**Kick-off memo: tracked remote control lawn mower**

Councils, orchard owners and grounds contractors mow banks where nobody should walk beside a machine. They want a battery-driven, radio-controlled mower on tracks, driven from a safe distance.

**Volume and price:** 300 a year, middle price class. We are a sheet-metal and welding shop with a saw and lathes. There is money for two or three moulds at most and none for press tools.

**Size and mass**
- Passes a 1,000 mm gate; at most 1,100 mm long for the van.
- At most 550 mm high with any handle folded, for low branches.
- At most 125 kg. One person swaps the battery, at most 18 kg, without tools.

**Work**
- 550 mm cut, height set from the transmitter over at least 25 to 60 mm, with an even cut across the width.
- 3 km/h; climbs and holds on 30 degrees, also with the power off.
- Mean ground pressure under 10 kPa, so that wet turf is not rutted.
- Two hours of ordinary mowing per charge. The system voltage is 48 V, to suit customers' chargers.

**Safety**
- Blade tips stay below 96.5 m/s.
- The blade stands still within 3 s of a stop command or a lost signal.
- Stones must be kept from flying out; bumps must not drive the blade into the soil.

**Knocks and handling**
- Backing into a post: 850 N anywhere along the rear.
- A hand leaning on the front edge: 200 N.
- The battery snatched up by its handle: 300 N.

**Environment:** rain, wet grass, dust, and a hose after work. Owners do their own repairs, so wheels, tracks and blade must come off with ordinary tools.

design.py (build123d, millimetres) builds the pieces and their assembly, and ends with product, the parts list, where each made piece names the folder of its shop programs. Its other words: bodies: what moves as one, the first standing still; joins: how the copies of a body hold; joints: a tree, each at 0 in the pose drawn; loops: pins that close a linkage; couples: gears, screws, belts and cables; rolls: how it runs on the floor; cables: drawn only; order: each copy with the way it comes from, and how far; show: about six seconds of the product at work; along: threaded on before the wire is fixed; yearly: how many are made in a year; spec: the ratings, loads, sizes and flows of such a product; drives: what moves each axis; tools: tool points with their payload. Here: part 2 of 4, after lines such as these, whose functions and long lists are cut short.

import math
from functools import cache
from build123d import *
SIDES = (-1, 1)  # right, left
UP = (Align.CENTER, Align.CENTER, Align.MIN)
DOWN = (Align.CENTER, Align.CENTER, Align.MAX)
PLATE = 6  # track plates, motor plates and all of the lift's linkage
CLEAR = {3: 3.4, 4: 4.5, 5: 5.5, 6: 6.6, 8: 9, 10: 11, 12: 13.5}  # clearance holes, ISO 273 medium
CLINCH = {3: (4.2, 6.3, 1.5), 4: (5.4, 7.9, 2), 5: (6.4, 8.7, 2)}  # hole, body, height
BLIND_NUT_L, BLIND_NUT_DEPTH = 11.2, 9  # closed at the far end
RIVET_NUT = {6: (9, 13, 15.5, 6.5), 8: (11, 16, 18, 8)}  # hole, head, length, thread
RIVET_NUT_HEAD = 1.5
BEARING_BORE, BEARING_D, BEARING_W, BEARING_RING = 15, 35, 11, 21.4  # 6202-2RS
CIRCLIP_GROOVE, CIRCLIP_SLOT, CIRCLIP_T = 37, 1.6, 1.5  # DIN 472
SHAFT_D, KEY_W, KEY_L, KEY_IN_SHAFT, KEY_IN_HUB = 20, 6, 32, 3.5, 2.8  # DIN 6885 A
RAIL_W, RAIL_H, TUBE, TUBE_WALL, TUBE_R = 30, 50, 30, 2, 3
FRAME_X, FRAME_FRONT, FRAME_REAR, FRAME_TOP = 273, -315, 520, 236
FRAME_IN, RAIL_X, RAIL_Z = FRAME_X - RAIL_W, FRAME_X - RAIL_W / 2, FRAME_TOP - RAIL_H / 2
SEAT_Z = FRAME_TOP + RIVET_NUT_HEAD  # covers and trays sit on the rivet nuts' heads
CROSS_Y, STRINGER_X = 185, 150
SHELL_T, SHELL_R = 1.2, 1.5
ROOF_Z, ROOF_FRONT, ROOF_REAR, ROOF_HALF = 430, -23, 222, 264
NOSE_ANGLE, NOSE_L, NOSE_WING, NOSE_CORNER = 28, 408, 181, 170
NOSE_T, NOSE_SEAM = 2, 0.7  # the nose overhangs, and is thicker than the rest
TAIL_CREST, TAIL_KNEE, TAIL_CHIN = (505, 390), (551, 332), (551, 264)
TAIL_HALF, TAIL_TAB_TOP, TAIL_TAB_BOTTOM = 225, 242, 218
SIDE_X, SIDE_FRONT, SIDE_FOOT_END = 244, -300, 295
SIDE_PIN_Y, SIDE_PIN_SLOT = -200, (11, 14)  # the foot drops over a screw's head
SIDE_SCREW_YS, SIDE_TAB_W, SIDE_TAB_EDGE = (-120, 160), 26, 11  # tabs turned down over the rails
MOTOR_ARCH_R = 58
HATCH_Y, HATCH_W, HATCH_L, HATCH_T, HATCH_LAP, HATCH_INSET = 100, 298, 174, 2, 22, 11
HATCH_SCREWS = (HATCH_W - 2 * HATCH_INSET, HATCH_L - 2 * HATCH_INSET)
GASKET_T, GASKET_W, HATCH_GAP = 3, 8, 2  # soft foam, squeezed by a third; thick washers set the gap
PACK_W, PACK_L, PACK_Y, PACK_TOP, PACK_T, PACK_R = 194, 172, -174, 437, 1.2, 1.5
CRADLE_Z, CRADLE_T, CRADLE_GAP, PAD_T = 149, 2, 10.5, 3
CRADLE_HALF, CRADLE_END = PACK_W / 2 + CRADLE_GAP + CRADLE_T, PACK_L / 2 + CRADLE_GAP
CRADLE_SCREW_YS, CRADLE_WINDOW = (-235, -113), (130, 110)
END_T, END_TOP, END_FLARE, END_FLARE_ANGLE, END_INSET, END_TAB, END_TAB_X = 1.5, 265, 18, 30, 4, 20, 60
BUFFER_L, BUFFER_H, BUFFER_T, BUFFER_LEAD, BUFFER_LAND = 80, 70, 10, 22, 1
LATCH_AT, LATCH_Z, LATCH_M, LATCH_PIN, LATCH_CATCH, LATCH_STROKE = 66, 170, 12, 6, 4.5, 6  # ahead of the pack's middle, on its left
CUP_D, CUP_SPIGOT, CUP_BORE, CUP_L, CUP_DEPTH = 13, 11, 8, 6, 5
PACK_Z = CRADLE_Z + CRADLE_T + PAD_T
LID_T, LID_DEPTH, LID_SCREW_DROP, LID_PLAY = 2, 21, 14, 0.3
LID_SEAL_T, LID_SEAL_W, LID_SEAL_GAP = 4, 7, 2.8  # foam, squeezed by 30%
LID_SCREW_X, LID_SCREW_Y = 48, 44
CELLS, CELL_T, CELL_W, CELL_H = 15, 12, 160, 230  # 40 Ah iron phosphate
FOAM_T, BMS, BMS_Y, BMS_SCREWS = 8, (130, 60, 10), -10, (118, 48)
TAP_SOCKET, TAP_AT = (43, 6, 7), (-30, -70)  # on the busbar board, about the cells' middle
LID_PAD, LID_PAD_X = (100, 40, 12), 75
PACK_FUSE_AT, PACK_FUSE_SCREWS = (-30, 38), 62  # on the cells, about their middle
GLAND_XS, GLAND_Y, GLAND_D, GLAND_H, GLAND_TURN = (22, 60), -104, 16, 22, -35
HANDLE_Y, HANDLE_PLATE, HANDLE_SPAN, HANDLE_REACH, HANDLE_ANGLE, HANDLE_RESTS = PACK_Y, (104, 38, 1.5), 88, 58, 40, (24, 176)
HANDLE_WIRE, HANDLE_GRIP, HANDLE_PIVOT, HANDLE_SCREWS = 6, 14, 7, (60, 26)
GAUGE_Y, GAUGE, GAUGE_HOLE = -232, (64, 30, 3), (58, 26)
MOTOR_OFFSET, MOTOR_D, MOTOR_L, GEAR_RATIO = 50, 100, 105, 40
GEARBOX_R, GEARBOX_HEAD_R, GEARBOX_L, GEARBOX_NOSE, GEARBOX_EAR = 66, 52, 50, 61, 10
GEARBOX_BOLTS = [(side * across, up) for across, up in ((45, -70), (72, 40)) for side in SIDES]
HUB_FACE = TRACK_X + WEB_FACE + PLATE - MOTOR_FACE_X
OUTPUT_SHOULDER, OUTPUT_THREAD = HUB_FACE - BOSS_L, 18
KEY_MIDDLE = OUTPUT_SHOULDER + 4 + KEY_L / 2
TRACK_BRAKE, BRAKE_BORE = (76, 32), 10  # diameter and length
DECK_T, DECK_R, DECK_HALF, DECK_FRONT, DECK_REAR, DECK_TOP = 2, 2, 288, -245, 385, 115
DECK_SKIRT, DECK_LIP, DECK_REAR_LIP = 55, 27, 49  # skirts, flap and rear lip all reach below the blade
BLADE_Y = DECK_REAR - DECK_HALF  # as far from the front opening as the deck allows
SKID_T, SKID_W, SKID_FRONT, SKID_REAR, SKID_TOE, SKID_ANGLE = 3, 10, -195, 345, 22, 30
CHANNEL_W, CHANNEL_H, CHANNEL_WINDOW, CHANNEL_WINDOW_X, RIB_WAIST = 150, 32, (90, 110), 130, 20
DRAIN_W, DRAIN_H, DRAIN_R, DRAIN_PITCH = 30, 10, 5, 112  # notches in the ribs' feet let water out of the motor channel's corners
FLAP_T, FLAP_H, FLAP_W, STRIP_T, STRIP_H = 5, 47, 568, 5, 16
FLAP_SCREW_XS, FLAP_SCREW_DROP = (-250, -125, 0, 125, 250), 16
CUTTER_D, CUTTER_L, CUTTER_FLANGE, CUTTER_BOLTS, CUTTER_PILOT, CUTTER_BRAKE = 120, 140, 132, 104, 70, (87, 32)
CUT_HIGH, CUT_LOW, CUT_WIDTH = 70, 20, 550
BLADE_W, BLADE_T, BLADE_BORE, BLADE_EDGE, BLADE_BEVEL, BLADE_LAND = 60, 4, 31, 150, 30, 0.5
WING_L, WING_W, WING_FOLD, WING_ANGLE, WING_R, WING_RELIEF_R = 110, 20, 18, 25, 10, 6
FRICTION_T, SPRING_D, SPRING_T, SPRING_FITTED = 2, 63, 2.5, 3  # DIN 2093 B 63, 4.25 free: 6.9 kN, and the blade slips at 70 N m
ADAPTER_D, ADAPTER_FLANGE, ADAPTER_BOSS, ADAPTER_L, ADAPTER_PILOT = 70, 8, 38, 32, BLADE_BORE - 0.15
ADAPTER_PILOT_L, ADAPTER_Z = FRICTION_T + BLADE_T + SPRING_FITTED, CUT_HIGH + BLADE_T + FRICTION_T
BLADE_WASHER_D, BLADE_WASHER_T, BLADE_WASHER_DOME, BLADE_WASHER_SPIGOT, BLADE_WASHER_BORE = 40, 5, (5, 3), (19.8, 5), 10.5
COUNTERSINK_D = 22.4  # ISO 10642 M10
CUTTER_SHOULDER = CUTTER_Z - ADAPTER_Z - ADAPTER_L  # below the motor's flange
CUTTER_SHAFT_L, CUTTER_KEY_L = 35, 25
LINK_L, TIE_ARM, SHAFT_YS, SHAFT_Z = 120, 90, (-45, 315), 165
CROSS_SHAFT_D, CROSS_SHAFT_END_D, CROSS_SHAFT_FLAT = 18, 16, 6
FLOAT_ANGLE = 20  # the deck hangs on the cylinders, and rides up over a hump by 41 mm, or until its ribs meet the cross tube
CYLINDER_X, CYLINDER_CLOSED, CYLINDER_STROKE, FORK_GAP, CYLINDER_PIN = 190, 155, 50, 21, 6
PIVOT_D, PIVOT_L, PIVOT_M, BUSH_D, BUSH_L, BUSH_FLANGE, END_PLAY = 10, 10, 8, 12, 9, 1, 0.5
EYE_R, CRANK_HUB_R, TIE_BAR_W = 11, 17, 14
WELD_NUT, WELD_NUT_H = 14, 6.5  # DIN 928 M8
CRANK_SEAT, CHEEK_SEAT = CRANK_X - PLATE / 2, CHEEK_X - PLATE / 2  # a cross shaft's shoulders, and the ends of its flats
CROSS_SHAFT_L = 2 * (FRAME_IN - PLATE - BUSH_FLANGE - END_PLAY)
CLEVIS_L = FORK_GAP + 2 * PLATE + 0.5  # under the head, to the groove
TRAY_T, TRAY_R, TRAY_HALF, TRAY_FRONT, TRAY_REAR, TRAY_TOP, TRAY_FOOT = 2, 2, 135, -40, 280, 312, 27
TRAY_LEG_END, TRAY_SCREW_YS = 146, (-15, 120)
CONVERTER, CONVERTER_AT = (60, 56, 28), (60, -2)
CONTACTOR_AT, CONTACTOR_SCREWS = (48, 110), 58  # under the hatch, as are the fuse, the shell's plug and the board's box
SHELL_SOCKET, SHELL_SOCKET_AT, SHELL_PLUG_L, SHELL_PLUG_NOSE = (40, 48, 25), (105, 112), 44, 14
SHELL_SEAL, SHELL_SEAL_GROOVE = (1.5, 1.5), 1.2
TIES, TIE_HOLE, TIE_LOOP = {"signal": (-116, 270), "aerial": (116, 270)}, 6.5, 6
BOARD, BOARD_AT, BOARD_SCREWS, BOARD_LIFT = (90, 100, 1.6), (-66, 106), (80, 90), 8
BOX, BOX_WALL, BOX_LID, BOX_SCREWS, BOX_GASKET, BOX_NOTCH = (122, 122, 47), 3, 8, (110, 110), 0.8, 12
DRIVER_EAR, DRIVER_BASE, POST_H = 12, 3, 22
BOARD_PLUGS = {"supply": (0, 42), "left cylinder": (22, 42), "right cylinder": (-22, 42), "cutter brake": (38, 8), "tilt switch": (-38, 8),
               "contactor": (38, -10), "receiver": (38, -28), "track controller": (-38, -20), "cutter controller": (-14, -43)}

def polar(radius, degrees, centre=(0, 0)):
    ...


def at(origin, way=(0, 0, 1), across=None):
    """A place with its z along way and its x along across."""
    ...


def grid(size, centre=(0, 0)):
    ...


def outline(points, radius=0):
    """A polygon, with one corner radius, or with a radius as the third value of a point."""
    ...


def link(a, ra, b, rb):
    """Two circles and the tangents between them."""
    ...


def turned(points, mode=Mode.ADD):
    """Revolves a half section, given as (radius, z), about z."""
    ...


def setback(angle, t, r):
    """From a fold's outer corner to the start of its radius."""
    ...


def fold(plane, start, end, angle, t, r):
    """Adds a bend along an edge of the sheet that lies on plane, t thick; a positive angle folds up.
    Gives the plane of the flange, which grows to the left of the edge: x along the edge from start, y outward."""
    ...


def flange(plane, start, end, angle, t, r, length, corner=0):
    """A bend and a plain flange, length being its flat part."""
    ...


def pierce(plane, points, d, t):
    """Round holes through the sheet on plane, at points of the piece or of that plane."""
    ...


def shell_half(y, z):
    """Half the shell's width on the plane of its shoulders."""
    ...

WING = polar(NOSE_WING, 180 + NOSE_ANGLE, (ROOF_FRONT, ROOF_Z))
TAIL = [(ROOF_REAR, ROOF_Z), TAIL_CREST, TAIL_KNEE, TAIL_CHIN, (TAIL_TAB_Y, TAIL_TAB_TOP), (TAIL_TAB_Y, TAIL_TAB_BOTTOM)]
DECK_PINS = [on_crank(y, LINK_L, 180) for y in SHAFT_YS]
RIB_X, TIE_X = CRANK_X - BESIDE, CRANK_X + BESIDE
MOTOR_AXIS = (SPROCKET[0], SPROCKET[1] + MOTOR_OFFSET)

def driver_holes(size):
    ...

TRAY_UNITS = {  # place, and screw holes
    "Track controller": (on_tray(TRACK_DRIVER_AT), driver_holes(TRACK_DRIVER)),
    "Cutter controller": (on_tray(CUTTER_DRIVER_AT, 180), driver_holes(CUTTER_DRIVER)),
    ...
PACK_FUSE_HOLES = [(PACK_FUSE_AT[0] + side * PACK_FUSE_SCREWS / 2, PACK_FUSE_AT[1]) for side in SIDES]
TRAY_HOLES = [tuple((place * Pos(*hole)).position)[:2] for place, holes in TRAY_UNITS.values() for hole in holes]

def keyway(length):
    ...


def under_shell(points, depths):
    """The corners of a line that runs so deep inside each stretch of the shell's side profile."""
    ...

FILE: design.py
def make_left_shell_side():
    """x toward the tail, y the height over the floor, z outward."""
    t, r = SHELL_T, SHELL_R
    front, rear, crest, knee, chin = under_shell([WING, (ROOF_FRONT, ROOF_Z), *TAIL[:5]], [NOSE_T + 0.15] + [t + 0.15] * 5)
    narrowing = (shell_half(*TAIL_CREST) - TAIL_HALF) / (TAIL_KNEE[0] - TAIL_CREST[0])
    corner_y = TAIL_KNEE[0] - (SIDE_X - TAIL_HALF) / narrowing - 2
    facet = lambda y: crest[1] + (knee[1] - crest[1]) * (y - crest[0]) / (knee[0] - crest[0])
    bottom, low = SEAT_Z + r + t, TAIL_TAB_TOP + 12
    nose = (SIDE_FRONT, front[1] - (front[0] - SIDE_FRONT) * math.tan(math.radians(NOSE_ANGLE)))
    with BuildPart() as side:
        with BuildSketch():
            add(outline([(SIDE_FRONT, bottom), (SIDE_FOOT_END, bottom), (SIDE_FOOT_END, bottom + 2), (corner_y - 12, bottom + 2), (corner_y - 4, low), (corner_y, low),
                         (corner_y, facet(corner_y) - 2), (corner_y - 3, facet(corner_y - 3)), (*crest, r), (*rear, r), (*front, r), nose]))
            with Locations(MOTOR_AXIS):
                Circle(MOTOR_ARCH_R, mode=Mode.SUBTRACT)
                Rectangle(2 * MOTOR_ARCH_R, 2 * MOTOR_ARCH_R, align=(Align.CENTER, Align.MAX), mode=Mode.SUBTRACT)
        extrude(amount=t)
        width = FRAME_X + RIVET_NUT_HEAD - SIDE_X - 2 * r
        foot = flange(Plane.XY, (SIDE_FOOT_END, bottom), (SIDE_FRONT, bottom), 90, t, r, width, 3)
        with BuildSketch(foot):
            with Locations((SIDE_FOOT_END - SIDE_PIN_Y, RAIL_X - SIDE_X - r)):
                SlotOverall(*SIDE_PIN_SLOT[::-1], rotation=90)
        extrude(amount=t, mode=Mode.SUBTRACT)
        for y in SIDE_SCREW_YS:
            tab = flange(foot, *[(SIDE_FOOT_END - y + way * SIDE_TAB_W / 2, width) for way in SIDES], -90, t, r, SEAT_Z - r - RAIL_Z + SIDE_TAB_EDGE, 8)
            pierce(tab, [(y, RAIL_Z, 0)], CLEAR[6] + 1, t)
        # the corner facet closes in to the tail
        angle, height = math.degrees(math.atan(narrowing)), facet(corner_y) - 2 - low
        corner = fold(Plane.XY, (corner_y, facet(corner_y) - 2), (corner_y, low), -angle, t, r)
        reach = (knee[0] - corner_y - setback(angle, t, r) * (1 + math.cos(math.radians(angle)))) / math.cos(math.radians(angle))
        extrude(corner * outline([(0, 0), (height, 0), (height + low - chin[1] - 1, reach), (height + low - knee[1] + 0.5, reach)]), t)
    return side.part


def make_right_shell_side():
    with BuildPart() as side:
        add(make_left_shell_side())
        mirror(about=Plane.XY, mode=Mode.REPLACE)
    return side.part


def make_hatch():
    with BuildPart() as hatch:
        with BuildSketch():
            RectangleRounded(HATCH_W, HATCH_L, 7)
            with Locations(*grid(HATCH_SCREWS)):
                Circle(CLEAR[5] / 2, mode=Mode.SUBTRACT)
        extrude(amount=HATCH_T)
    return hatch.part


def make_hatch_gasket():
    """It runs inside the screws, whose nuts are closed."""
    w, length = HATCH_W - 2 * HATCH_LAP + 2, HATCH_L - 2 * HATCH_LAP + 2
    with BuildPart() as gasket:
        with BuildSketch():
            RectangleRounded(w + 2 * GASKET_W, length + 2 * GASKET_W, 11 + GASKET_W)
            RectangleRounded(w, length, 11, mode=Mode.SUBTRACT)
        extrude(amount=GASKET_T)
    return gasket.part


# ---------------------------------------------------------------- battery pack and trays

WALL_H = PACK_TOP - LID_T - LID_SEAL_GAP - PACK_Z
PACK_IN = (PACK_W - 2 * PACK_T, PACK_L - 2 * PACK_T)


def make_pack_wall():
    """One end and one side of the case, about the middle of its underside; two of them make the sleeve."""
    t, r, screw_z = PACK_T, PACK_R, PACK_TOP - LID_SCREW_DROP - PACK_Z
    end = Plane((0, -PACK_IN[1] / 2, 0), x_dir=(1, 0, 0), z_dir=(0, -1, 0))
    with BuildPart() as wall:
        extrude(end * outline([(-PACK_IN[0] / 2 + r, 0), (PACK_IN[0] / 2 + t / 2, 0), (PACK_IN[0] / 2 + t / 2, WALL_H), (-PACK_IN[0] / 2 + r, WALL_H)]), t)
        side = flange(end, (-PACK_IN[0] / 2 + r, 0), (-PACK_IN[0] / 2 + r, WALL_H), -90, t, r, PACK_IN[1] - r)
        pierce(end, [(k * LID_SCREW_X, screw_z) for k in SIDES], CLINCH[4][0], t)
        pierce(side, [(0, k * LID_SCREW_Y, screw_z) for k in SIDES], CLINCH[4][0], t)
        pierce(side, [(0, LATCH_AT, LATCH_Z - PACK_Z)], CUP_SPIGOT + 0.2, t)
    return wall.part


def make_latch_cup():  # takes the latch's pin, whichever way round the pack stands, and keeps the case tight
    r, spigot, bore = CUP_D / 2, CUP_SPIGOT / 2, CUP_BORE / 2
    with BuildPart() as cup:
        turned([(0, -CUP_L), (r, -CUP_L), (r, -PACK_T), (spigot, -PACK_T), (spigot, -0.3), (spigot - 0.3, 0), (bore, 0), (bore, -CUP_DEPTH), (0, -CUP_DEPTH)])
    return cup.part


def make_pack_floor():
    with BuildPart() as floor:
        with BuildSketch():
            RectangleRounded(PACK_IN[0] - 0.1, PACK_IN[1] - 0.1, PACK_R)
        extrude(amount=PACK_T)
    return floor.part


def make_pack_lid():
    """Its top lies on z = 0; its rim goes over the walls, and sheds the rain."""
    t, r = LID_T, PACK_R
    x, y = (size / 2 + LID_PLAY - r for size in (PACK_W, PACK_L))
    top, corners = Plane.XY.offset(-t), [(-x, y), (x, y), (x, -y), (-x, -y)]
    with BuildPart() as lid:
        with BuildSketch(top):
            Rectangle(2 * x, 2 * y)
            with Locations(*[(gland, GLAND_Y - PACK_Y) for gland in GLAND_XS]):
                Circle(GLAND_D / 2 + 0.2, mode=Mode.SUBTRACT)
            with Locations(*grid(HANDLE_SCREWS, (0, HANDLE_Y - PACK_Y))):
                Circle(CLINCH[4][0] / 2, mode=Mode.SUBTRACT)
            with Locations((0, GAUGE_Y - PACK_Y)):
                Rectangle(*GAUGE_HOLE, mode=Mode.SUBTRACT)
        extrude(amount=t)
        for k, (start, end) in enumerate(zip(corners, corners[1:] + corners[:1])):
            skirt = flange(top, start, end, -90, t, r, LID_DEPTH - t - r, 2)
            pierce(skirt, [(0, s * LID_SCREW_Y, -LID_SCREW_DROP) if k % 2 else (s * LID_SCREW_X, 0, -LID_SCREW_DROP) for s in SIDES], CLEAR[4], t)
    return lid.part


def make_lid_gasket():
    with BuildPart() as gasket:
        with BuildSketch():
            RectangleRounded(PACK_W, PACK_L, 2)
            RectangleRounded(PACK_W - 2 * LID_SEAL_W, PACK_L - 2 * LID_SEAL_W, 2, mode=Mode.SUBTRACT)
        extrude(amount=LID_SEAL_T)
    return gasket.part


def make_cell_pad():  # squeezed between the cells and each wall
    with BuildPart() as pad:
        Box(CELL_W - 4, CELL_H - 40, FOAM_T, align=UP)
    return pad.part


def make_lid_pad():  # stands on edge under the lid and holds the cells down
    with BuildPart() as pad:
        Box(*LID_PAD, align=UP)
    return pad.part


def make_floor_pad():
    with BuildPart() as pad:
        Box(CELLS * CELL_T, CELL_W, PAD_T, align=UP)
    return pad.part


def make_battery_cradle():
    t = r = CRADLE_T
    x, y, height = CRADLE_HALF - t - r, CRADLE_END + END_T + END_INSET, SEAT_Z - CRADLE_Z - t - 2 * r
    with BuildPart() as cradle:
        with BuildSketch():
            Rectangle(2 * x, 2 * y)
            RectangleRounded(*CRADLE_WINDOW, 12, mode=Mode.SUBTRACT)
            with Locations(*grid((2 * END_TAB_X, 2 * y))):  # notches for the ends' tabs
                Rectangle(END_TAB + 0.4, 2 * (y - CRADLE_END), mode=Mode.SUBTRACT)
        extrude(amount=t)
        for side in SIDES:
            wall = flange(Plane.XY, (side * x, side * y), (side * x, -side * y), 90, t, r, height)
            wing = flange(wall, (0, height), (2 * y, height), -90, t, r, STRINGER_X + 12 - CRADLE_HALF - r, 4)
            pierce(wing, [(side * STRINGER_X, screw - PACK_Y, 0) for screw in CRADLE_SCREW_YS], CLEAR[6] + 1, t)
            if side > 0:
                pierce(wall, [(0, -LATCH_AT, LATCH_Z - CRADLE_Z)], LATCH_M + 0.3, t)
    return cradle.part


def make_cradle_end():
    """Its inside lies on z = 0, and y runs up from the cradle's underside; the flare leads the pack in, and the cut corners drain."""
    t, x, top, tab = END_T, CRADLE_HALF - CRADLE_T - 0.1, END_TOP - CRADLE_Z, END_TAB / 2
    half = [(END_TAB_X - tab, CRADLE_T), (END_TAB_X - tab, 0), (END_TAB_X + tab, 0), (END_TAB_X + tab, CRADLE_T), (x - 8, CRADLE_T), (x, CRADLE_T + 8), (x, top)]
    with BuildPart() as end:
        extrude(outline(half + [(-u, v) for u, v in reversed(half)]), t)
        flange(Plane.XY, (-x, top), (x, top), END_FLARE_ANGLE, t, CRADLE_T, END_FLARE, 4)
    return end.part


BUFFER_SECTION = [(0, 0), (-BUFFER_H, 0), (-BUFFER_H, BUFFER_T), (-BUFFER_LEAD, BUFFER_T), (0, BUFFER_LAND)]


def make_pack_buffer():  # a bevelled rubber strip on each wall of the cradle
    """Its back lies on z = 0, and its thin upper edge on y = 0."""
    with BuildPart() as buffer:
        extrude(Plane.YZ * outline(BUFFER_SECTION), BUFFER_L / 2, both=True)
    return buffer.part


def make_electronics_tray():
    """Its top lies on z = 0."""
    t, r = TRAY_T, TRAY_R
    x, top = TRAY_HALF - t - r, Plane.XY.offset(-t)
    with BuildPart() as tray:
        with BuildSketch(top):
            half = [(x, TRAY_FRONT), (x, TRAY_LEG_END), (x - 3, TRAY_LEG_END), (x - 3, TRAY_LEG_END + 4), (x, TRAY_LEG_END + 4), (x, TRAY_REAR)]
            add(outline(half + [(-u, v) for u, v in reversed(half)]))
            with Locations(*TRAY_HOLES):
                Circle(CLINCH[4][0] / 2, mode=Mode.SUBTRACT)
            with Locations(*grid(BOX_SCREWS, BOARD_AT)):
                Circle(CLEAR[4] / 2, mode=Mode.SUBTRACT)
            with Locations(*TIES.values()):
                Circle(TIE_HOLE / 2, mode=Mode.SUBTRACT)
        extrude(amount=t)
        for side in SIDES:
            height, length = TRAY_TOP - SEAT_Z - 2 * (t + r), TRAY_LEG_END - TRAY_FRONT
            leg = flange(top, *[(side * x, y) for y in (TRAY_LEG_END, TRAY_FRONT)[::side]], -90, t, r, height)
            foot = flange(leg, (0, height), (length, height), 90, t, r, TRAY_FOOT - r, 4)
            pierce(foot, [(side * STRINGER_X, y, 0) for y in TRAY_SCREW_YS], CLEAR[6] + 1, t)
            flange(top, *[(side * x, y) for y in (TRAY_REAR, TRAY_LEG_END + 4)[::side]], -90, t, r, 16, 3)
    return tray.part


def make_control_board():
    with BuildPart() as board:
        with BuildSketch():
            Rectangle(*BOARD[:2])
            with Locations(*grid(BOARD_SCREWS)):
                Circle(3.2 / 2, mode=Mode.SUBTRACT)
        extrude(amount=BOARD[2])
    return board.part


# ---------------------------------------------------------------- deck, blade and lift


def make_deck():
    """About the blade's axis, its top on z = 0."""
    t, r, top = DECK_T, DECK_R, Plane.XY.offset(-DECK_T)
    x, front, rear = DECK_HALF - t - r, DECK_FRONT - BLADE_Y + t + r, DECK_REAR - BLADE_Y - t - r
    with BuildPart() as deck:
        with BuildSketch(top):
            with Locations((0, (front + rear) / 2)):
                Rectangle(2 * x, rear - front)
            Circle(CUTTER_PILOT / 2 + 0.5, mode=Mode.SUBTRACT)
            with Locations(*grid((CUTTER_BOLTS, CUTTER_BOLTS))):
                Circle(CLEAR[8] / 2, mode=Mode.SUBTRACT)
        extrude(amount=t)
        for side in SIDES:
            flange(top, *[(side * x, y) for y in (rear, front)[::side]], -90, t, r, DECK_SKIRT - t - r, 8)
        flange(top, (-x, rear), (x, rear), -90, t, r, DECK_REAR_LIP - t - r, 2)
        lip = flange(top, (x, front), (-x, front), -90, t, r, DECK_LIP - t - r, 2)
        pierce(lip, [(screw, 0, -FLAP_SCREW_DROP) for screw in FLAP_SCREW_XS], CLEAR[5], t)
    return deck.part


def make_deck_skid():  # inside each skirt, flush with its edge
    """About the middle of its sole."""
    x, y = SKID_W / 2, (SKID_REAR - SKID_FRONT) / 2
    with BuildPart() as skid:
        Box(2 * x, 2 * y, SKID_T, align=UP)
        for end in SIDES:
            flange(Plane.XY, (-end * x, end * y), (end * x, end * y), SKID_ANGLE, SKID_T, SKID_T, SKID_TOE)
    return skid.part


def make_motor_channel():
    t, r = DECK_T, DECK_R
    x, y = RIB_X - PLATE / 2 - 0.2, CHANNEL_W / 2 - t - r
    with BuildPart() as channel:
        with BuildSketch():
            Rectangle(2 * x, 2 * y)
            Circle(CUTTER_PILOT / 2 + 0.15, mode=Mode.SUBTRACT)
            with GridLocations(2 * CHANNEL_WINDOW_X, 0, 2, 1):
                RectangleRounded(*CHANNEL_WINDOW, 15, mode=Mode.SUBTRACT)
            with Locations(*grid((CUTTER_BOLTS, CUTTER_BOLTS))):
                Circle(CLEAR[8] / 2, mode=Mode.SUBTRACT)
        extrude(amount=t)
        for side in SIDES:
            flange(Plane.XY, (-side * x, side * y), (side * x, side * y), 90, t, r, CHANNEL_H - t - r)
    return channel.part


def make_deck_rib():
    """x toward the tail from the blade's axis, y up from the deck."""
    (front, ear), (rear, _) = [(y - BLADE_Y, z - DECK_TOP) for y, z in DECK_PINS]
    bar, top = CHANNEL_H + 3, ear + EYE_R
    with BuildPart() as rib:
        with BuildSketch():
            add(outline([(front - 28, 0), (rear + 36, 0), (rear + EYE_R - 1, top, 9), (rear - EYE_R + 1, top, 9), (rear - 20, bar, 12), (-CHANNEL_W / 2 - 8, bar, 12),
                         (-CHANNEL_W / 2 - 50, RIB_WAIST, 30), (front + 26, RIB_WAIST, 12), (front + EYE_R - 1, top, 9), (front - EYE_R + 1, top, 9)]))
            with Locations((front, ear), (rear, ear)):
                Circle(BUSH_D / 2, mode=Mode.SUBTRACT)
            with GridLocations(DRAIN_PITCH, 0, 2, 1):
                RectangleRounded(DRAIN_W, 2 * DRAIN_H, DRAIN_R, mode=Mode.SUBTRACT)
        extrude(amount=PLATE)
    return rib.part


def make_debris_flap():  # behind the deck's front lip
    """y = 0 is the line of its screws."""
    with BuildPart() as flap:
        with BuildSketch():
            with Locations((0, (STRIP_H - FLAP_H) / 2)):
                RectangleRounded(FLAP_W, FLAP_H, 2)
            with Locations(*[(x, 0) for x in FLAP_SCREW_XS]):
                Circle(CLEAR[5] / 2, mode=Mode.SUBTRACT)
        extrude(amount=FLAP_T)
    return flap.part


def make_flap_strip():
    with BuildPart() as strip:
        Box(FLAP_W - 30, STRIP_H, STRIP_T, align=UP)
        with Locations(*[(x, 0, STRIP_T) for x in FLAP_SCREW_XS]):
            Hole(5 / 2)
    return strip.part


BLADE_END = math.ceil(math.sqrt(CUT_WIDTH**2 - BLADE_W**2)) / 2  # the corners sweep the full cut
BEVEL_RUN = (BLADE_T - BLADE_LAND) / math.tan(math.radians(BLADE_BEVEL))


def make_blade():
    """It turns clockwise, seen from above: the ground edges lead, and the wings trail from a round relief."""
    w, root, relief = BLADE_W / 2, BLADE_END - WING_L, WING_FOLD - WING_RELIEF_R - 0.5
    half = [(BLADE_END, -w), (BLADE_END, WING_FOLD), (root, WING_FOLD), (root, relief, WING_RELIEF_R), (root - 16, relief, 30), (root - 60, w, 40)]
    with BuildPart() as blade:
        with BuildSketch():
            add(outline(half + [(-x, -y, *r) for x, y, *r in half]))
            Circle(BLADE_BORE / 2, mode=Mode.SUBTRACT)
        extrude(amount=BLADE_T)
        for side in SIDES:
            flange(Plane.XY, (side * root, side * WING_FOLD), (side * (BLADE_END - 2), side * WING_FOLD), WING_ANGLE, BLADE_T, WING_R, WING_W, 5)
            bevel = outline([(-w, BLADE_LAND), (BEVEL_RUN - w, BLADE_T), (-w, BLADE_T)])
            extrude(Rot(0, 0, 90 - side * 90) * Plane.YZ.offset(BLADE_END - BLADE_EDGE).location * bevel, BLADE_EDGE, mode=Mode.SUBTRACT)
    return blade.part

def make_blade_adapter():
    """The friction washer seats on z = 0; the pilot's length sets the disc spring's squeeze."""
    r, boss, pilot, bore = ADAPTER_D / 2, ADAPTER_BOSS / 2, ADAPTER_PILOT / 2, SHAFT_D / 2
    with BuildPart() as adapter:
        turned([(bore, -ADAPTER_PILOT_L), (pilot - 0.3, -ADAPTER_PILOT_L), (pilot, 0.3 - ADAPTER_PILOT_L), (pilot, 0), (r - 0.5, 0), (r, 0.5), (r, ADAPTER_FLANGE - 0.5),
                (r - 0.5, ADAPTER_FLANGE), (boss, ADAPTER_FLANGE, 3), (boss, ADAPTER_L - 1), (boss - 1, ADAPTER_L), (bore + 0.5, ADAPTER_L), (bore, ADAPTER_L - 0.5)])
        keyway(ADAPTER_L)
    return adapter.part


def make_blade_washer():
    """It seats on z = 0, tight on the adapter's pilot; its dome, with the bolt sunk in it, slides over the turf."""
    r, t, bore, sink = BLADE_WASHER_D / 2, BLADE_WASHER_T, BLADE_WASHER_BORE / 2, COUNTERSINK_D / 2
    (run, drop), (spigot, length) = BLADE_WASHER_DOME, BLADE_WASHER_SPIGOT
    with BuildPart() as washer:
        turned([(bore, -length), (spigot / 2 - 0.5, -length), (spigot / 2, 0.5 - length), (spigot / 2, 0), (r, 0), (r, t - drop), (r - run, t), (sink, t), (bore, t - sink + bore)])
    return washer.part


def make_disc_spring():  # as fitted
    r, bore = SPRING_D / 2, BLADE_BORE / 2
    with BuildPart() as spring:
        turned([(bore, 0), (r, SPRING_FITTED - SPRING_T), (r, SPRING_FITTED), (bore, SPRING_T)])
    return spring.part


SHAFT_THREAD, SHAFT_DRILLED = 16, 21


def make_cross_shaft():
    """Cranks stop on its shoulders and cheeks on the ends of its flats, which clock them all alike."""
    r, neck, end = CROSS_SHAFT_D / 2, CROSS_SHAFT_END_D / 2, CROSS_SHAFT_L / 2
    half = [(r, CRANK_SEAT - 0.3), (r - 0.3, CRANK_SEAT), (neck, CRANK_SEAT), (neck, end - 0.5), (neck - 0.5, end), (4, end), (4, end - SHAFT_THREAD), (3.4, end - SHAFT_THREAD),
            (3.4, end - SHAFT_DRILLED), (0, end - SHAFT_DRILLED - 2)]
    with BuildPart() as shaft:
        turned(half + [(x, -z) for x, z in reversed(half)])
        with Locations(*[(0, CROSS_SHAFT_FLAT + r, side * end) for side in SIDES]):
            Box(2 * r, 2 * r, 2 * (end - CHEEK_SEAT), mode=Mode.SUBTRACT)
    return shaft.part


def crank(bore, for_cylinder, for_deck):
    """A plate on a cross shaft: the deck's link along -x, and an arm along y for the tie bar and the cylinder.
    The cylinder's pin pulls on the rear end of a slot, so the deck is free to rise."""
    with BuildSketch(mode=Mode.PRIVATE) as seat:
        Circle(bore / 2 + 0.1)
        split(bisect_by=Plane.XZ.offset(-CROSS_SHAFT_FLAT - 0.05), keep=Keep.TOP)
    with BuildLine(mode=Mode.PRIVATE) as travel:
        CenterArc((0, 0), LINK_L, 90, FLOAT_ANGLE)
    with BuildPart() as plate:
        with BuildSketch() as face:
            add(link((0, 0), CRANK_HUB_R, (0, LINK_L if for_cylinder else TIE_ARM), EYE_R))
            if for_cylinder:
                SlotArc(travel.edge(), 2 * EYE_R)
                fillet(face.vertices().sort_by_distance((-EYE_R, LINK_L - EYE_R, 0))[0], 10)
                SlotArc(travel.edge(), CYLINDER_PIN + 0.2, mode=Mode.SUBTRACT)
            if for_deck:
                add(link((0, 0), CRANK_HUB_R, (-LINK_L, 0), EYE_R))
                with Locations((0, TIE_ARM), (-LINK_L, 0)):
                    Circle(PIVOT_M / 2 + 0.1, mode=Mode.SUBTRACT)
            add(seat.sketch, mode=Mode.SUBTRACT)
        extrude(amount=PLATE)
    return plate.part


def make_front_crank():
    return crank(CROSS_SHAFT_END_D, for_cylinder=True, for_deck=True)


def make_rear_crank():
    return crank(CROSS_SHAFT_END_D, for_cylinder=False, for_deck=True)


def make_crank_cheek():
    return crank(CROSS_SHAFT_D, for_cylinder=True, for_deck=False)


def make_tie_bar():
    span = SHAFT_YS[1] - SHAFT_YS[0]
    with BuildPart() as bar:
        with BuildSketch() as face:
            Rectangle(span, TIE_BAR_W, align=(Align.MIN, Align.CENTER))
            with Locations((0, 0), (span, 0)):
                Circle(EYE_R)
            fillet([v for v in face.vertices() if abs(v.Y) > 1], 20)
            with Locations((0, 0), (span, 0)):
                Circle(BUSH_D / 2, mode=Mode.SUBTRACT)
        extrude(amount=PLATE)
    return bar.part


# ---------------------------------------------------------------- standard parts


def shank(d, length):
    turned([(0, 0), (d / 2, 0), (d / 2, 0.12 * d - length), (0.38 * d, -length), (0, -length)])


def hexagon(across, height, z=0):
    """A hexagon with its upper corners turned off."""
    r = across / 2
    with BuildPart(mode=Mode.PRIVATE) as body:
        with BuildSketch(Plane.XY.offset(z)):
            RegularPolygon(r, 6, major_radius=False)
        extrude(amount=height)
        turned([(0, z), (1.2 * r, z), (1.2 * r, z + height - 0.15 * r), (0.96 * r, z + height), (0, z + height)], Mode.INTERSECT)
    add(body.part)


def socket(across, top, depth):
    with BuildSketch(mode=Mode.PRIVATE) as key:
        RegularPolygon(across / 2, 6, major_radius=False)
    extrude(Plane.XY.offset(top) * key.sketch, -depth, mode=Mode.SUBTRACT)


ACROSS = {5: 8, 6: 10, 8: 13, 10: 16, 12: 18}


def make_cap_screw(d, length):  # ISO 4762
    head, key = {5: (8.5, 4), 6: (10, 5), 8: (13, 6)}[d]
    with BuildPart() as screw:
        turned([(0, 0), (head / 2, 0), (head / 2, 0.9 * d), (head / 2 - 0.1 * d, d), (0, d)])
        socket(key, d, 0.55 * d)
        shank(d, length)
    return screw.part


def make_button_screw(d, length):  # ISO 7380
    head, height, key = {5: (9.5, 2.75, 3), 6: (10.5, 3.3, 4)}[d]
    with BuildPart() as screw:
        turned([(0, 0), (head / 2, 0), (head / 2, 0.2 * height), (0.38 * head, 0.72 * height), (0.25 * head, height), (0, height)])
        socket(key, height, 0.6 * height)
        shank(d, length)
    return screw.part


def make_blade_bolt(length):  # ISO 10642 M10
    r, cone = COUNTERSINK_D / 2, COUNTERSINK_D / 2 - 5
    with BuildPart() as bolt:
        turned([(0, 0), (r, 0), (r - cone, -cone), (0, -cone)])
        shank(10, length)
        socket(6, 0, 3.6)
    return bolt.part


def make_pan_screw(d, length):  # ISO 7045
    head, height = {3: (5.6, 2.4), 4: (8, 3.1)}[d]
    with BuildPart() as screw:
        turned([(0, 0), (head / 2, 0), (head / 2, height, 0.55 * height), (0, height)])
        with Locations(*[Pos(0, 0, height) * Rot(0, 0, a) for a in (0, 90)]):
            Box(d, d / 4, height, mode=Mode.SUBTRACT)
        shank(d, length)
    return screw.part


def make_hex_bolt(d, length):  # ISO 4017
    with BuildPart() as bolt:
        hexagon(ACROSS[d], {10: 6.4, 12: 7.5}[d])
        shank(d, length)
    return bolt.part


def make_flange_bolt(d, length):  # DIN 6921
    rim, height = {6: (14.2, 6.6), 8: (18, 8.1)}[d]
    with BuildPart() as bolt:
        hexagon(ACROSS[d], height)
        turned([(0, 0), (rim / 2, 0), (rim / 2, 1.2), (ACROSS[d] / 2 - 0.5, 2.4), (0, 2.4)])
        shank(d, length)
    return bolt.part


NUT_H = {8: 6.8, 10: 8.4, 12: 10.8}


def make_nut(d, nylon=False):  # ISO 4032, ISO 7040
    with BuildPart() as nut:
        hexagon(ACROSS[d], NUT_H[d])
        if nylon:
            turned([(0, 1), (0.47 * ACROSS[d], 1), (0.47 * ACROSS[d], NUT_H[d]), (0.4 * ACROSS[d], NUT_H[d] + 0.3 * d), (0, NUT_H[d] + 0.3 * d)])
        Hole(d / 2)
    return nut.part


def make_weld_nut():  # DIN 928; its corner pips have melted into the plate
    with BuildPart() as nut:
        add(make_block((WELD_NUT, WELD_NUT, WELD_NUT_H), 1.5))
        Hole(PIVOT_M / 2)
    return nut.part


def make_ring(bore, d, height):
    with BuildPart() as ring:
        Cylinder(d / 2, height, align=UP)
        Hole(bore / 2)
    return ring.part


def make_clinch_nut(d):
    hole, body, height = CLINCH[d]
    with BuildPart() as nut:
        turned([(d / 2, -0.9), (hole / 2, -0.9), (hole / 2, 0), (body / 2, 0), (body / 2, height), (d / 2, height)])
    return nut.part


def make_blind_nut(d):
    """A self-clinching nut whose far end is closed."""
    hole, body, height = CLINCH[d]
    with BuildPart() as nut:
        turned([(d / 2, -0.9), (hole / 2, -0.9), (hole / 2, 0), (body / 2, 0), (body / 2, height), (hole / 2, height), (hole / 2, BLIND_NUT_L, 0.6), (0, BLIND_NUT_L), (0, BLIND_NUT_DEPTH), (d / 2, BLIND_NUT_DEPTH)])
    return nut.part


def make_rivet_nut(d):
    """As set in a tube's wall: its neck has shortened, but the collar this folds behind the wall is left out."""
    hole, head, length, thread = RIVET_NUT[d]
    end, neck, collar = RIVET_NUT_HEAD - length + 3, d / 2 + 0.6, -TUBE_WALL - 1.2
    with BuildPart() as nut:
        turned([(neck, RIVET_NUT_HEAD), (head / 2, RIVET_NUT_HEAD), (head / 2, 0), (hole / 2, 0), (hole / 2, collar), (hole / 2 - 0.05, end), (d / 2, end), (d / 2, end + thread), (neck, end + thread)])
    return nut.part


def make_bearing_outer_ring():  # with the balls and seals
    r, inner, w = BEARING_D / 2, BEARING_RING / 2 + 0.05, BEARING_W
    with BuildPart() as ring:
        turned([(inner, 0.3), (r - 2.5, 0.3), (r - 2.5, 0), (r - 0.4, 0), (r, 0.4), (r, w - 0.4), (r - 0.4, w), (r - 2.5, w), (r - 2.5, w - 0.3), (inner, w - 0.3)])
    return ring.part


def make_circlip():  # DIN 472
    r = CIRCLIP_GROOVE / 2
    with BuildPart() as clip:
        with BuildSketch():
            Circle(r)
            with Locations((0, -0.7)):
                Circle(r - 2.7, mode=Mode.SUBTRACT)
            with Locations(*[(side * 6, -14.6) for side in SIDES]):
                Circle(2.6)
                Circle(1.25, mode=Mode.SUBTRACT)
            Rectangle(6.6, 2 * r, align=(Align.CENTER, Align.MAX), mode=Mode.SUBTRACT)
        extrude(amount=CIRCLIP_T)
    return clip.part


def make_key(length):  # DIN 6885 A
    with BuildPart() as key:
        with BuildSketch():
            SlotOverall(length, KEY_W)
        extrude(amount=KEY_W)
    return key.part


def key_seat(middle):
    """The place of a key in a shaft along z; its keyway opens toward +x."""
    return at((SHAFT_D / 2 - KEY_IN_SHAFT, 0, middle), (1, 0, 0), (0, 0, 1))


def make_pivot_screw():  # ISO 7379
    with BuildPart() as screw:
        turned([(0, 0), (PIVOT_D / 2 - 0.01, 0), (PIVOT_D / 2 - 0.01, PIVOT_L), (8, PIVOT_L), (8, PIVOT_L + 6.4), (7.4, PIVOT_L + 7), (0, PIVOT_L + 7)])
        socket(5, PIVOT_L + 7, 4.2)
        shank(PIVOT_M, 13)
    return screw.part


def make_pivot_bush():
    bore, end = PIVOT_D / 2 + 0.02, BUSH_FLANGE - BUSH_L
    with BuildPart() as bush:
        turned([(bore, end), (BUSH_D / 2 - 0.45, end), (BUSH_D / 2, end + 0.8), (BUSH_D / 2, 0), (9, 0), (9, BUSH_FLANGE), (bore + 0.3, BUSH_FLANGE), (bore, BUSH_FLANGE - 0.3)])
    return bush.part


def make_clevis_pin():
    r, groove = CYLINDER_PIN / 2, -CLEVIS_L
    with BuildPart() as pin:
        turned([(0, 2), (4.5, 2), (5, 1.5), (5, 0), (r, 0), (r, groove), (2.5, groove), (2.5, groove - 0.75), (r, groove - 0.75), (r, groove - 2.5), (r - 0.6, groove - 3.2), (0, groove - 3.2)])
    return pin.part


def make_e_clip():  # DIN 6799
    with BuildPart() as clip:
        with BuildSketch():
            Circle(5.5)
            Circle(2.5, mode=Mode.SUBTRACT)
            Rectangle(6, 4.2, align=(Align.MIN, Align.CENTER), mode=Mode.SUBTRACT)
        extrude(amount=0.7)
    return clip.part


# ---------------------------------------------------------------- bought drives

ON_MOTOR = Pos(0, MOTOR_OFFSET)
OUTPUT_BEARING, ROTOR_BEARING, OUTPUT_SEAL = (25, 47, 12), (12, 32, 10), (25, 40, 7)  # 6005, 6201, DIN 3760
OUTPUT_BEARING_ZS, ROTOR_BEARING_ZS = (8, GEARBOX_NOSE - 19), (-10, 2 - MOTOR_L)
MOTOR_STACK = (-80, -25, 92, 55)  # from, to, outside, bore
MOTOR_GLANDS = [polar(MOTOR_D / 2 - 6, angle, (0, MOTOR_OFFSET)) for angle in (55, 125)]


def make_gear_motor_case():
    wall, r = 4, MOTOR_D / 2
    with BuildPart() as case:
        extrude(link((0, 0), GEARBOX_R, (0, MOTOR_OFFSET), GEARBOX_HEAD_R), GEARBOX_L)
        fillet(case.edges().group_by(Axis.Z)[-1], 8)
        for ear in GEARBOX_BOLTS:
            extrude(link((0, max(ear[1], 0)), 26, ear, 11), GEARBOX_EAR)
        Cylinder(30, GEARBOX_NOSE, align=UP)
        with Locations(ON_MOTOR):
            Cylinder(r, MOTOR_L, align=DOWN)
        with Locations(*[(*spot, -MOTOR_L) for spot in MOTOR_GLANDS]):
            Cylinder(5.5, 8, align=DOWN)
        extrude(Plane.XY.offset(6) * link((0, 0), GEARBOX_R - 6, (0, MOTOR_OFFSET), GEARBOX_HEAD_R - 6), GEARBOX_L - 14, mode=Mode.SUBTRACT)
        Cylinder(28, OUTPUT_BEARING_ZS[0] + OUTPUT_BEARING[2], align=UP)
        with Locations((0, 0, 7)):
            Cylinder(16, GEARBOX_NOSE, align=UP, mode=Mode.SUBTRACT)
        for size, z in [(OUTPUT_BEARING, z) for z in OUTPUT_BEARING_ZS] + [(OUTPUT_SEAL, GEARBOX_NOSE - OUTPUT_SEAL[2])]:
            with Locations((0, 0, z)):
                Cylinder(size[1] / 2, size[2], align=UP, mode=Mode.SUBTRACT)
        with Locations(ON_MOTOR):
            with Locations((0, 0, ROTOR_BEARING_ZS[0])):
                Cylinder(r - wall, MOTOR_L - 22, align=DOWN, mode=Mode.SUBTRACT)
            with Locations((0, 0, 7)):
                Cylinder(10, MOTOR_L + 7, align=DOWN, mode=Mode.SUBTRACT)
            with Locations(*[(0, 0, z) for z in ROTOR_BEARING_ZS]):
                Cylinder(ROTOR_BEARING[1] / 2, ROTOR_BEARING[2], align=UP, mode=Mode.SUBTRACT)
        with Locations(*GEARBOX_BOLTS):
            Cylinder(CLEAR[8] / 2, 2 * GEARBOX_L, mode=Mode.SUBTRACT)
    return case.part


def make_stator(low, high, outside, bore):
    r, gap = outside / 2, bore / 2
    with BuildPart() as stator:  # the stack, with the end turns of its winding
        turned([(gap, low), (gap + 2, low), (gap + 2, low - 10, 4), (r - 5, low - 10, 4), (r - 5, low), (r, low), (r, high), (r - 5, high), (r - 5, high + 10, 4), (gap + 2, high + 10, 4), (gap + 2, high), (gap, high)])
    return stator.part


def stepped(steps):
    """Adds a shaft from its lower end and its steps, as (diameter, top)."""
    start, *steps = steps
    tops = [start] + [top for _, top in steps]
    turned([(0, start)] + [(d / 2, z) for k, (d, _) in enumerate(steps) for z in tops[k : k + 2]] + [(0, tops[-1])])


def make_track_motor_rotor():  # with the gearbox's input pinion
    low, high, _, bore = MOTOR_STACK
    with BuildPart() as rotor:
        stepped([-MOTOR_L - 14, (BRAKE_BORE, ROTOR_BEARING_ZS[1]), (11.96, ROTOR_BEARING_ZS[1] + 10.1), (16, low), (bore - 1, high), (16, ROTOR_BEARING_ZS[0] - 0.1), (11.96, 22), (18, 39)])
    return rotor.part


def make_gearbox_output():
    near, far = OUTPUT_BEARING_ZS[0] + OUTPUT_BEARING[2] + 0.1, OUTPUT_BEARING_ZS[1] - 0.1
    with BuildPart() as shaft:
        stepped([OUTPUT_BEARING_ZS[0], (24.96, near), (30, 23), (2 * MOTOR_OFFSET - 20, 38), (30, far), (24.96, OUTPUT_SHOULDER), (SHAFT_D - 0.02, HUB_FACE - 1.5), (10, HUB_FACE + OUTPUT_THREAD)])
        add(key_seat(KEY_MIDDLE) * make_key(KEY_L), mode=Mode.SUBTRACT)
    return shaft.part


def make_gearbox_seal():
    (bore, d, w), lip = OUTPUT_SEAL, 0.4
    r, shaft = d / 2, bore / 2
    with BuildPart() as seal:
        turned([(r, 0), (r, w), (shaft + 0.5, w), (shaft + 0.5, 3.5), (shaft - lip, 2.5), (shaft - lip, 1.5), (shaft + 0.5, 1), (shaft + 2.5, 1), (shaft + 2.5, w - 2), (r - 2, w - 2), (r - 2, 0)])
    return seal.part


def make_brake(d, length):
    r = d / 2
    with BuildPart() as brake:
        turned([(9.5, 5.6), (r - 0.5, 5.6), (r - 0.5, 9.5), (r, 9.5), (r, length - 0.8), (r - 0.8, length), (9.5, length)])
        with PolarLocations(r - 5, 3, 90):  # spacer sleeves and screw heads
            Cylinder(3.5, length + 4, align=UP)
    return brake.part


def make_brake_disc(brake_d):
    r = brake_d / 2 - 9.5
    with BuildPart() as disc:
        turned([(BRAKE_BORE / 2, 0.1), (r, 0.1), (r, 5.5), (9, 5.5), (9, 14), (BRAKE_BORE / 2, 14)])
    return disc.part


CUTTER_BEARINGS = [((25, 52, 15), 0), ((17, 40, 12), CUTTER_L - 16)]  # 6205 and 6203, and their heights
CUTTER_STACK = (30, 110, 110, 66)
CUTTER_GLANDS = [(14, 120, 20), (-16, 120, 10)]  # y, z, diameter
CUTTER_KEY_MIDDLE = -CUTTER_SHOULDER - 4 - CUTTER_KEY_L / 2
CUTTER_THREAD = 27


def make_cutter_motor_case():
    r = CUTTER_D / 2
    with BuildPart() as case:
        with BuildSketch():
            RectangleRounded(CUTTER_FLANGE, CUTTER_FLANGE, 14)
        extrude(amount=14)
        turned([(0, -4), (CUTTER_PILOT / 2, -4), (CUTTER_PILOT / 2, 1), (r, 1), (r, CUTTER_L, 6), (0, CUTTER_L)])
        with BuildSketch(Plane.XY.offset(20)):  # cooling fins
            with PolarLocations(r + 2, 24):
                Rectangle(8, 2.5)
        extrude(amount=85)
        for y, z, d in CUTTER_GLANDS:
            with Locations(at((r - 8, y, z), (1, 0, 0))):
                Cylinder(d / 2 + 2, 20, align=UP)
        with Locations((0, 0, 15)):
            Cylinder(CUTTER_STACK[2] / 2, CUTTER_BEARINGS[1][1] - 15, align=UP, mode=Mode.SUBTRACT)
        for (_, d, w), z in CUTTER_BEARINGS:
            with Locations((0, 0, z)):
                Cylinder(d / 2, w, align=UP, mode=Mode.SUBTRACT)
        Cylinder(13, 10, mode=Mode.SUBTRACT)
        Cylinder(9, CUTTER_L, align=UP, mode=Mode.SUBTRACT)
        with Locations(*grid((CUTTER_BOLTS, CUTTER_BOLTS))):
            Cylinder(4, 14, align=UP, mode=Mode.SUBTRACT)
    return case.part


def make_cutter_motor_rotor():
    low, high, _, bore = CUTTER_STACK
    end, top = -CUTTER_SHOULDER - CUTTER_SHAFT_L, CUTTER_BEARINGS[1][1]
    with BuildPart() as rotor:
        stepped([end, (SHAFT_D - 0.02, -CUTTER_SHOULDER), (24.96, 15.1), (30, low), (bore - 1, high), (22, top - 0.1), (16.96, top + 11), (BRAKE_BORE, CUTTER_L + 14)])
        add(key_seat(CUTTER_KEY_MIDDLE) * make_key(CUTTER_KEY_L), mode=Mode.SUBTRACT)
        with Locations((0, 0, end)):
            Cylinder(5, CUTTER_THREAD, align=UP, mode=Mode.SUBTRACT)
    return rotor.part


EYE, CYLINDER_TUBE, CYLINDER_MOTOR, CYLINDER_GEAR = 20, 33, 38, (14, 44)


def make_cylinder_housing():
    """The rear pin is the origin, along y; the rod points to +z, and the motor lies at -x."""
    (low, high), top = CYLINDER_GEAR, CYLINDER_CLOSED - 17
    with BuildPart() as housing:
        with BuildSketch(Plane.XY.offset(low)):
            with Locations((-CYLINDER_MOTOR / 2, 0)):
                SlotCenterToCenter(CYLINDER_MOTOR, CYLINDER_MOTOR + 6)
        extrude(amount=high - low)
        fillet(housing.edges().group_by(Axis.Z)[0] + housing.edges().group_by(Axis.Z)[-1], 2.5)
        Box(EYE, EYE, low, align=UP)
        Cylinder(EYE / 2, EYE, rotation=(90, 0, 0))
        Cylinder(3.2, EYE, rotation=(90, 0, 0), mode=Mode.SUBTRACT)
        with Locations((-CYLINDER_MOTOR, 0, low)):  # cable gland
            Cylinder(5, 11, align=DOWN)
        turned([(0, high), (CYLINDER_TUBE / 2, high), (CYLINDER_TUBE / 2, top - 14), (18, top - 14), (18, top), (0, top)])  # tube, and the cap with the wiper
        with Locations((0, 0, high - 2)):
            Cylinder(EYE / 2 + 0.15, CYLINDER_CLOSED, align=UP, mode=Mode.SUBTRACT)
    return housing.part


def make_cylinder_motor():
    with BuildPart() as motor:
        with Locations((-CYLINDER_MOTOR, 0, CYLINDER_GEAR[1])):
            Cylinder(CYLINDER_MOTOR / 2 - 2, 58, align=UP)
        fillet(motor.edges().group_by(Axis.Z)[-1], 3)
    return motor.part


def make_cylinder_rod():
    top = CYLINDER_CLOSED + EYE / 2
    with BuildPart() as rod:
        turned([(0, CYLINDER_GEAR[1]), (EYE / 2, CYLINDER_GEAR[1]), (EYE / 2, top - 2), (EYE / 2 - 2, top), (0, top)])
        with Locations((0, 0, CYLINDER_CLOSED)):
            Cylinder(3.2, 2 * EYE, rotation=(90, 0, 0), mode=Mode.SUBTRACT)
    return rod.part


# ---------------------------------------------------------------- bought electrics


def driver_posts(size):
    """Plus and minus, on the step along the -y side."""
    return [(side * 22, 11 - size[1] / 2, POST_H) for side in SIDES]


def driver_sockets(size, count):
    """Keyed sockets in the +y face."""
    return [((k - (count - 1) / 2) * size[0] / (count + 0.6), size[1] / 2 + 4, 18) for k in range(count)]


def make_controller(size, sockets):
    length, width, height = size
    with BuildPart() as controller:
        Box(length + 2 * DRIVER_EAR, width, DRIVER_BASE, align=UP)
        Box(length, width, POST_H - 8, align=UP)
        with Locations((0, 11)):
            Box(length, width - 22, height, align=UP)
            with Locations((0, 0, height)):
                with GridLocations(0, 8, 1, 6):  # fins
                    Box(length, 4.5, 16, mode=Mode.SUBTRACT)
        with Locations(*driver_posts(size)):
            Cylinder(4, POST_H, align=DOWN)
        with Locations(*[at(spot, (0, -1, 0)) for spot in driver_sockets(size, sockets)]):
            Cylinder(9, 6, align=UP)
        pierce(Plane.XY, driver_holes(size), CLEAR[4], DRIVER_BASE)
    return controller.part


def make_angled_plug(size):
    """It goes onto a socket whose face is y = 0, and its lead leaves toward -z."""
    width, depth, height = size
    with BuildPart() as plug:
        with Locations((0, depth / 2, width / 2 + 2 - height)):
            add(make_block((width, depth, height), 4))
    return plug.part


def make_converter():
    length, width, height = CONVERTER
    with BuildPart() as converter:
        Box(length + 2 * DRIVER_EAR, 16, DRIVER_BASE, align=UP)
        Box(length, width, height, align=UP)
        with Locations((0, 0, height)):
            with GridLocations(7, 0, 8, 1):
                Box(3.5, width, 12, mode=Mode.SUBTRACT)
        pierce(Plane.XY, TRAY_UNITS["Converter"][1], CLEAR[4], DRIVER_BASE)
    return converter.part


CONTACTOR_D, CONTACTOR_H, CONTACTOR_POSTS, FUSE_H, FUSE_POSTS = 46, 62, 24, 28, 30


def make_contactor():
    with BuildPart() as contactor:
        with BuildSketch():
            SlotCenterToCenter(CONTACTOR_SCREWS, 14)
        extrude(amount=DRIVER_BASE)
        Cylinder(CONTACTOR_D / 2, CONTACTOR_H - 10, align=UP)
        with GridLocations(CONTACTOR_POSTS, 0, 2, 1):
            Cylinder(4, CONTACTOR_H, align=UP)
        pierce(Plane.XY, TRAY_UNITS["Contactor"][1], CLEAR[4], DRIVER_BASE)
    return contactor.part


def make_pack_fuse():  # a strip fuse in its holder
    with BuildPart() as holder:
        Box(PACK_FUSE_SCREWS + 12, 20, DRIVER_BASE, align=UP)
        Box(FUSE_POSTS + 18, 20, FUSE_H - 12, align=UP)
        Box(14, 12, FUSE_H - 5, align=UP)
        with GridLocations(FUSE_POSTS, 0, 2, 1):
            Cylinder(3, FUSE_H, align=UP)
        pierce(Plane.XY, [(side * PACK_FUSE_SCREWS / 2, 0) for side in SIDES], CLEAR[4], DRIVER_BASE)
    return holder.part


def make_eared_unit(name, size):  # a small sealed unit on a foot with two screw holes
    holes = TRAY_UNITS[name][1]
    with BuildPart() as body:
        add(make_block((math.dist(*holes) + 10, size[1], DRIVER_BASE)))
        add(make_block(size))
        pierce(Plane.XY, holes, CLEAR[4], DRIVER_BASE)
    return body.part


def make_shell_socket():
    """Its mouth faces -y."""
    width, length, height = SHELL_SOCKET
    with BuildPart() as body:
        with Locations((0, DRIVER_EAR / 2)):
            add(make_block((width, length + DRIVER_EAR, DRIVER_BASE)))
        add(make_block(SHELL_SOCKET))
        with Locations((0, -length / 2, DRIVER_BASE)):
            Box(width - 6, 2 * SHELL_PLUG_NOSE, height - 6, align=UP, mode=Mode.SUBTRACT)
        pierce(Plane.XY, TRAY_UNITS["Shell socket"][1], CLEAR[4], DRIVER_BASE)
    return body.part


def plug_band(rise, width):
    """A band round the shell plug's nose, from the floor of its groove to so far over it."""
    across, high = (size - 6 - 2 * SHELL_SEAL_GROOVE for size in SHELL_SOCKET[::2])
    with BuildPart(mode=Mode.PRIVATE) as band:
        with BuildSketch(Plane.XZ.offset(-SHELL_PLUG_NOSE / 2)):
            with Locations((0, SHELL_SOCKET[2] / 2)):
                Rectangle(across + 2 * rise, high + 2 * rise)
                Rectangle(across, high, mode=Mode.SUBTRACT)
        extrude(amount=width / 2, both=True)
    return band.part


def make_shell_plug():  # on the shell's four leads
    """About the middle of the socket's mouth, on the tray."""
    width, _, height = SHELL_SOCKET
    with BuildPart() as plug:
        with Locations((0, -SHELL_PLUG_L / 2, 1)):
            add(make_block((width, SHELL_PLUG_L, height - 1)))
        with Locations((0, SHELL_PLUG_NOSE / 2 - 1, DRIVER_BASE - 0.03)):
            Box(width - 5.94, SHELL_PLUG_NOSE, height - 5.94, align=UP)
        add(plug_band(2 * SHELL_SEAL_GROOVE, 2 * SHELL_SEAL[1]), mode=Mode.SUBTRACT)
    return plug.part


def make_shell_plug_seal():  # the shell is open below, so this keeps spray off the contacts; squeezed by a fifth
    with BuildPart() as seal:
        add(plug_band(*SHELL_SEAL))
    return seal.part


TIE_FOOT = 1.3
TIE_Z = TIE_FOOT + TIE_LOOP / 2


def make_cable_tie():  # drawn closed, its loop about y; the arrowhead catches under the tray
    r = TIE_HOLE / 2
    barb = [(r - 0.1, 0), (r - 0.1, -TRAY_T - 0.05), (r + 0.5, -TRAY_T - 0.05), (1, -TRAY_T - 7)]
    with BuildPart() as tie:
        Cylinder(6, TIE_FOOT, align=UP)
        with Locations(at((0, 0, TIE_Z), (0, 1, 0))):
            Cylinder(TIE_LOOP / 2 + 1.3, 4.8)
            Cylinder(TIE_LOOP / 2 - 0.1, 12, mode=Mode.SUBTRACT)
        extrude(Plane.XZ * outline(barb + [(-x, z) for x, z in reversed(barb)]), 0.7, both=True)
    return tie.part


def make_block(size, corner=2):
    with BuildPart() as block:
        with BuildSketch():
            RectangleRounded(*size[:2], corner)
        extrude(amount=size[2])
    return block.part


BOX_THREAD, BOSS_THREAD = 10, 6


def box_entry(plug):
    """The place in the wall nearest to a plug where its lead leaves the box, with z outward and y up."""
    x, y = BOARD_PLUGS[plug]
    u, v = (math.copysign(1, x), 0) if abs(x) > abs(y) else (0, math.copysign(1, y))
    wall = (BOX[0] - BOX_WALL) / 2
    return at((u * wall or x, v * wall or y, BOX[2] - BOX_NOTCH / 2), (u, v, 0), (-v, u, 0))


def box_rim():
    """The walls of the board's box, with a post in each corner."""
    with BuildSketch(mode=Mode.PRIVATE) as rim:
        RectangleRounded(*BOX[:2], 6)
        RectangleRounded(BOX[0] - 2 * BOX_WALL, BOX[1] - 2 * BOX_WALL, 3, mode=Mode.SUBTRACT)
        with Locations(*grid(BOX_SCREWS)):
            Circle(5.5)
    return rim.sketch


def make_board_box():  # supplied with a notch in its rim for each lead
    with BuildPart() as box:
        add(make_block((*BOX[:2], BOX_WALL), 6))
        extrude(box_rim(), BOX[2])
        with Locations(*grid(BOARD_SCREWS)):
            Cylinder(3.5, BOARD_LIFT, align=UP)
        pierce(Plane.XY.offset(BOARD_LIFT - BOSS_THREAD), grid(BOARD_SCREWS), 3, BOSS_THREAD)
        for z in (0, BOX[2] - BOX_THREAD):
            pierce(Plane.XY.offset(z), grid(BOX_SCREWS), 4, BOX_THREAD)
        with Locations(*[box_entry(plug) for plug in BOARD_PLUGS]):
            Box(BOX_NOTCH, BOX_NOTCH, 2 * BOX_WALL, mode=Mode.SUBTRACT)
    return box.part


def make_board_box_gasket():
    with BuildPart() as gasket:
        extrude(box_rim(), BOX_GASKET + 0.2)
        pierce(Plane.XY, grid(BOX_SCREWS), CLEAR[4], 1)
    return gasket.part


def make_board_box_lid():
    with BuildPart() as lid:
        extrude(box_rim(), BOX_LID)
        add(Pos(0, 0, BOX_LID - BOX_WALL) * make_block((*BOX[:2], BOX_WALL), 6))
        pierce(Plane.XY, grid(BOX_SCREWS), CLEAR[4], BOX_LID)
    return lid.part


def make_grommet():
    """Slit, so that it opens round a lead that has its plugs on; it slides down into a notch, and the lid's gasket shuts it."""
    with BuildPart() as grommet:
        for width, thickness in ((BOX_NOTCH + 1.1, BOX_WALL + 3), (BOX_NOTCH + 3, 1.5)):
            with Locations(*[(0, BOX_NOTCH / 2, side * (BOX_WALL + 3 - thickness) / 2) for side in SIDES]):
                Box(width, (width + BOX_NOTCH) / 2, thickness, align=(Align.CENTER, Align.MAX, Align.CENTER))
        Hole(2.5)
    return grommet.part


CELL_BLOCK_H = CELL_H + 12
CELL_INSERTS = grid(BMS_SCREWS, (0, BMS_Y)) + PACK_FUSE_HOLES


def make_cell_block():  # fifteen cells in series under their busbar board
    with BuildPart() as block:
        Box(CELLS * CELL_T - 2, CELL_W - 8, CELL_H, align=UP)
        with BuildSketch():
            with GridLocations(CELL_T, 0, CELLS, 1):
                RectangleRounded(CELL_T - 0.4, CELL_W, 3)
        extrude(amount=CELL_H)
        with Locations((0, 0, CELL_H)):
            with GridLocations(CELL_T, CELL_W / 2, CELLS, 2):
                Box(2, 40, 10, align=UP)
            with Locations((0, 0, 10)):
                Box(CELLS * CELL_T, CELL_W - 8, 2, align=UP)
            with Locations(*CELL_INSERTS):
                Cylinder(4.5, CELL_BLOCK_H - CELL_H, align=UP)
        with Locations((*TAP_AT, CELL_BLOCK_H)):
            Box(*TAP_SOCKET, align=UP)
        pierce(Plane.XY.offset(CELL_BLOCK_H - BOX_THREAD), CELL_INSERTS, 4, BOX_THREAD)
    return block.part


def make_protection_board():  # between its heat spreaders
    with BuildPart() as board:
        add(make_block(BMS))
        with Locations((TAP_AT[0], -BMS[1] / 2, BMS[2] / 2)):  # socket for the cell taps
            Box(TAP_SOCKET[0], *TAP_SOCKET[:0:-1])
        pierce(Plane.XY, grid(BMS_SCREWS), CLEAR[4], BMS[2])
    return board.part


GLAND_NOSE = 14


def make_gland():
    """An insulated feed-through with an elbow; its outlet points to -y."""
    with BuildPart() as gland:
        hexagon(19, 4)
        turned([(0, -8), (GLAND_D / 2, -8), (GLAND_D / 2, 1), (7, 1), (7, 6), (9, 6), (9, 12), (7.5, 13), (7.5, GLAND_H), (0, GLAND_H)])
        with Locations((0, 0, GLAND_H)):
            Sphere(7.4)
            with Locations(Rot(90, 0, 0)):
                Cylinder(7, GLAND_NOSE, align=UP)
    return gland.part


def make_panel_nut(d, across, height=3):
    with BuildPart() as nut:
        hexagon(across, height)
        Hole(d / 2)
    return nut.part


LATCH_NOSE, LATCH_SLEEVE, LATCH_COLLAR = 9, 16, 3
LATCH_TIP = -CRADLE_T - CRADLE_GAP - LATCH_CATCH
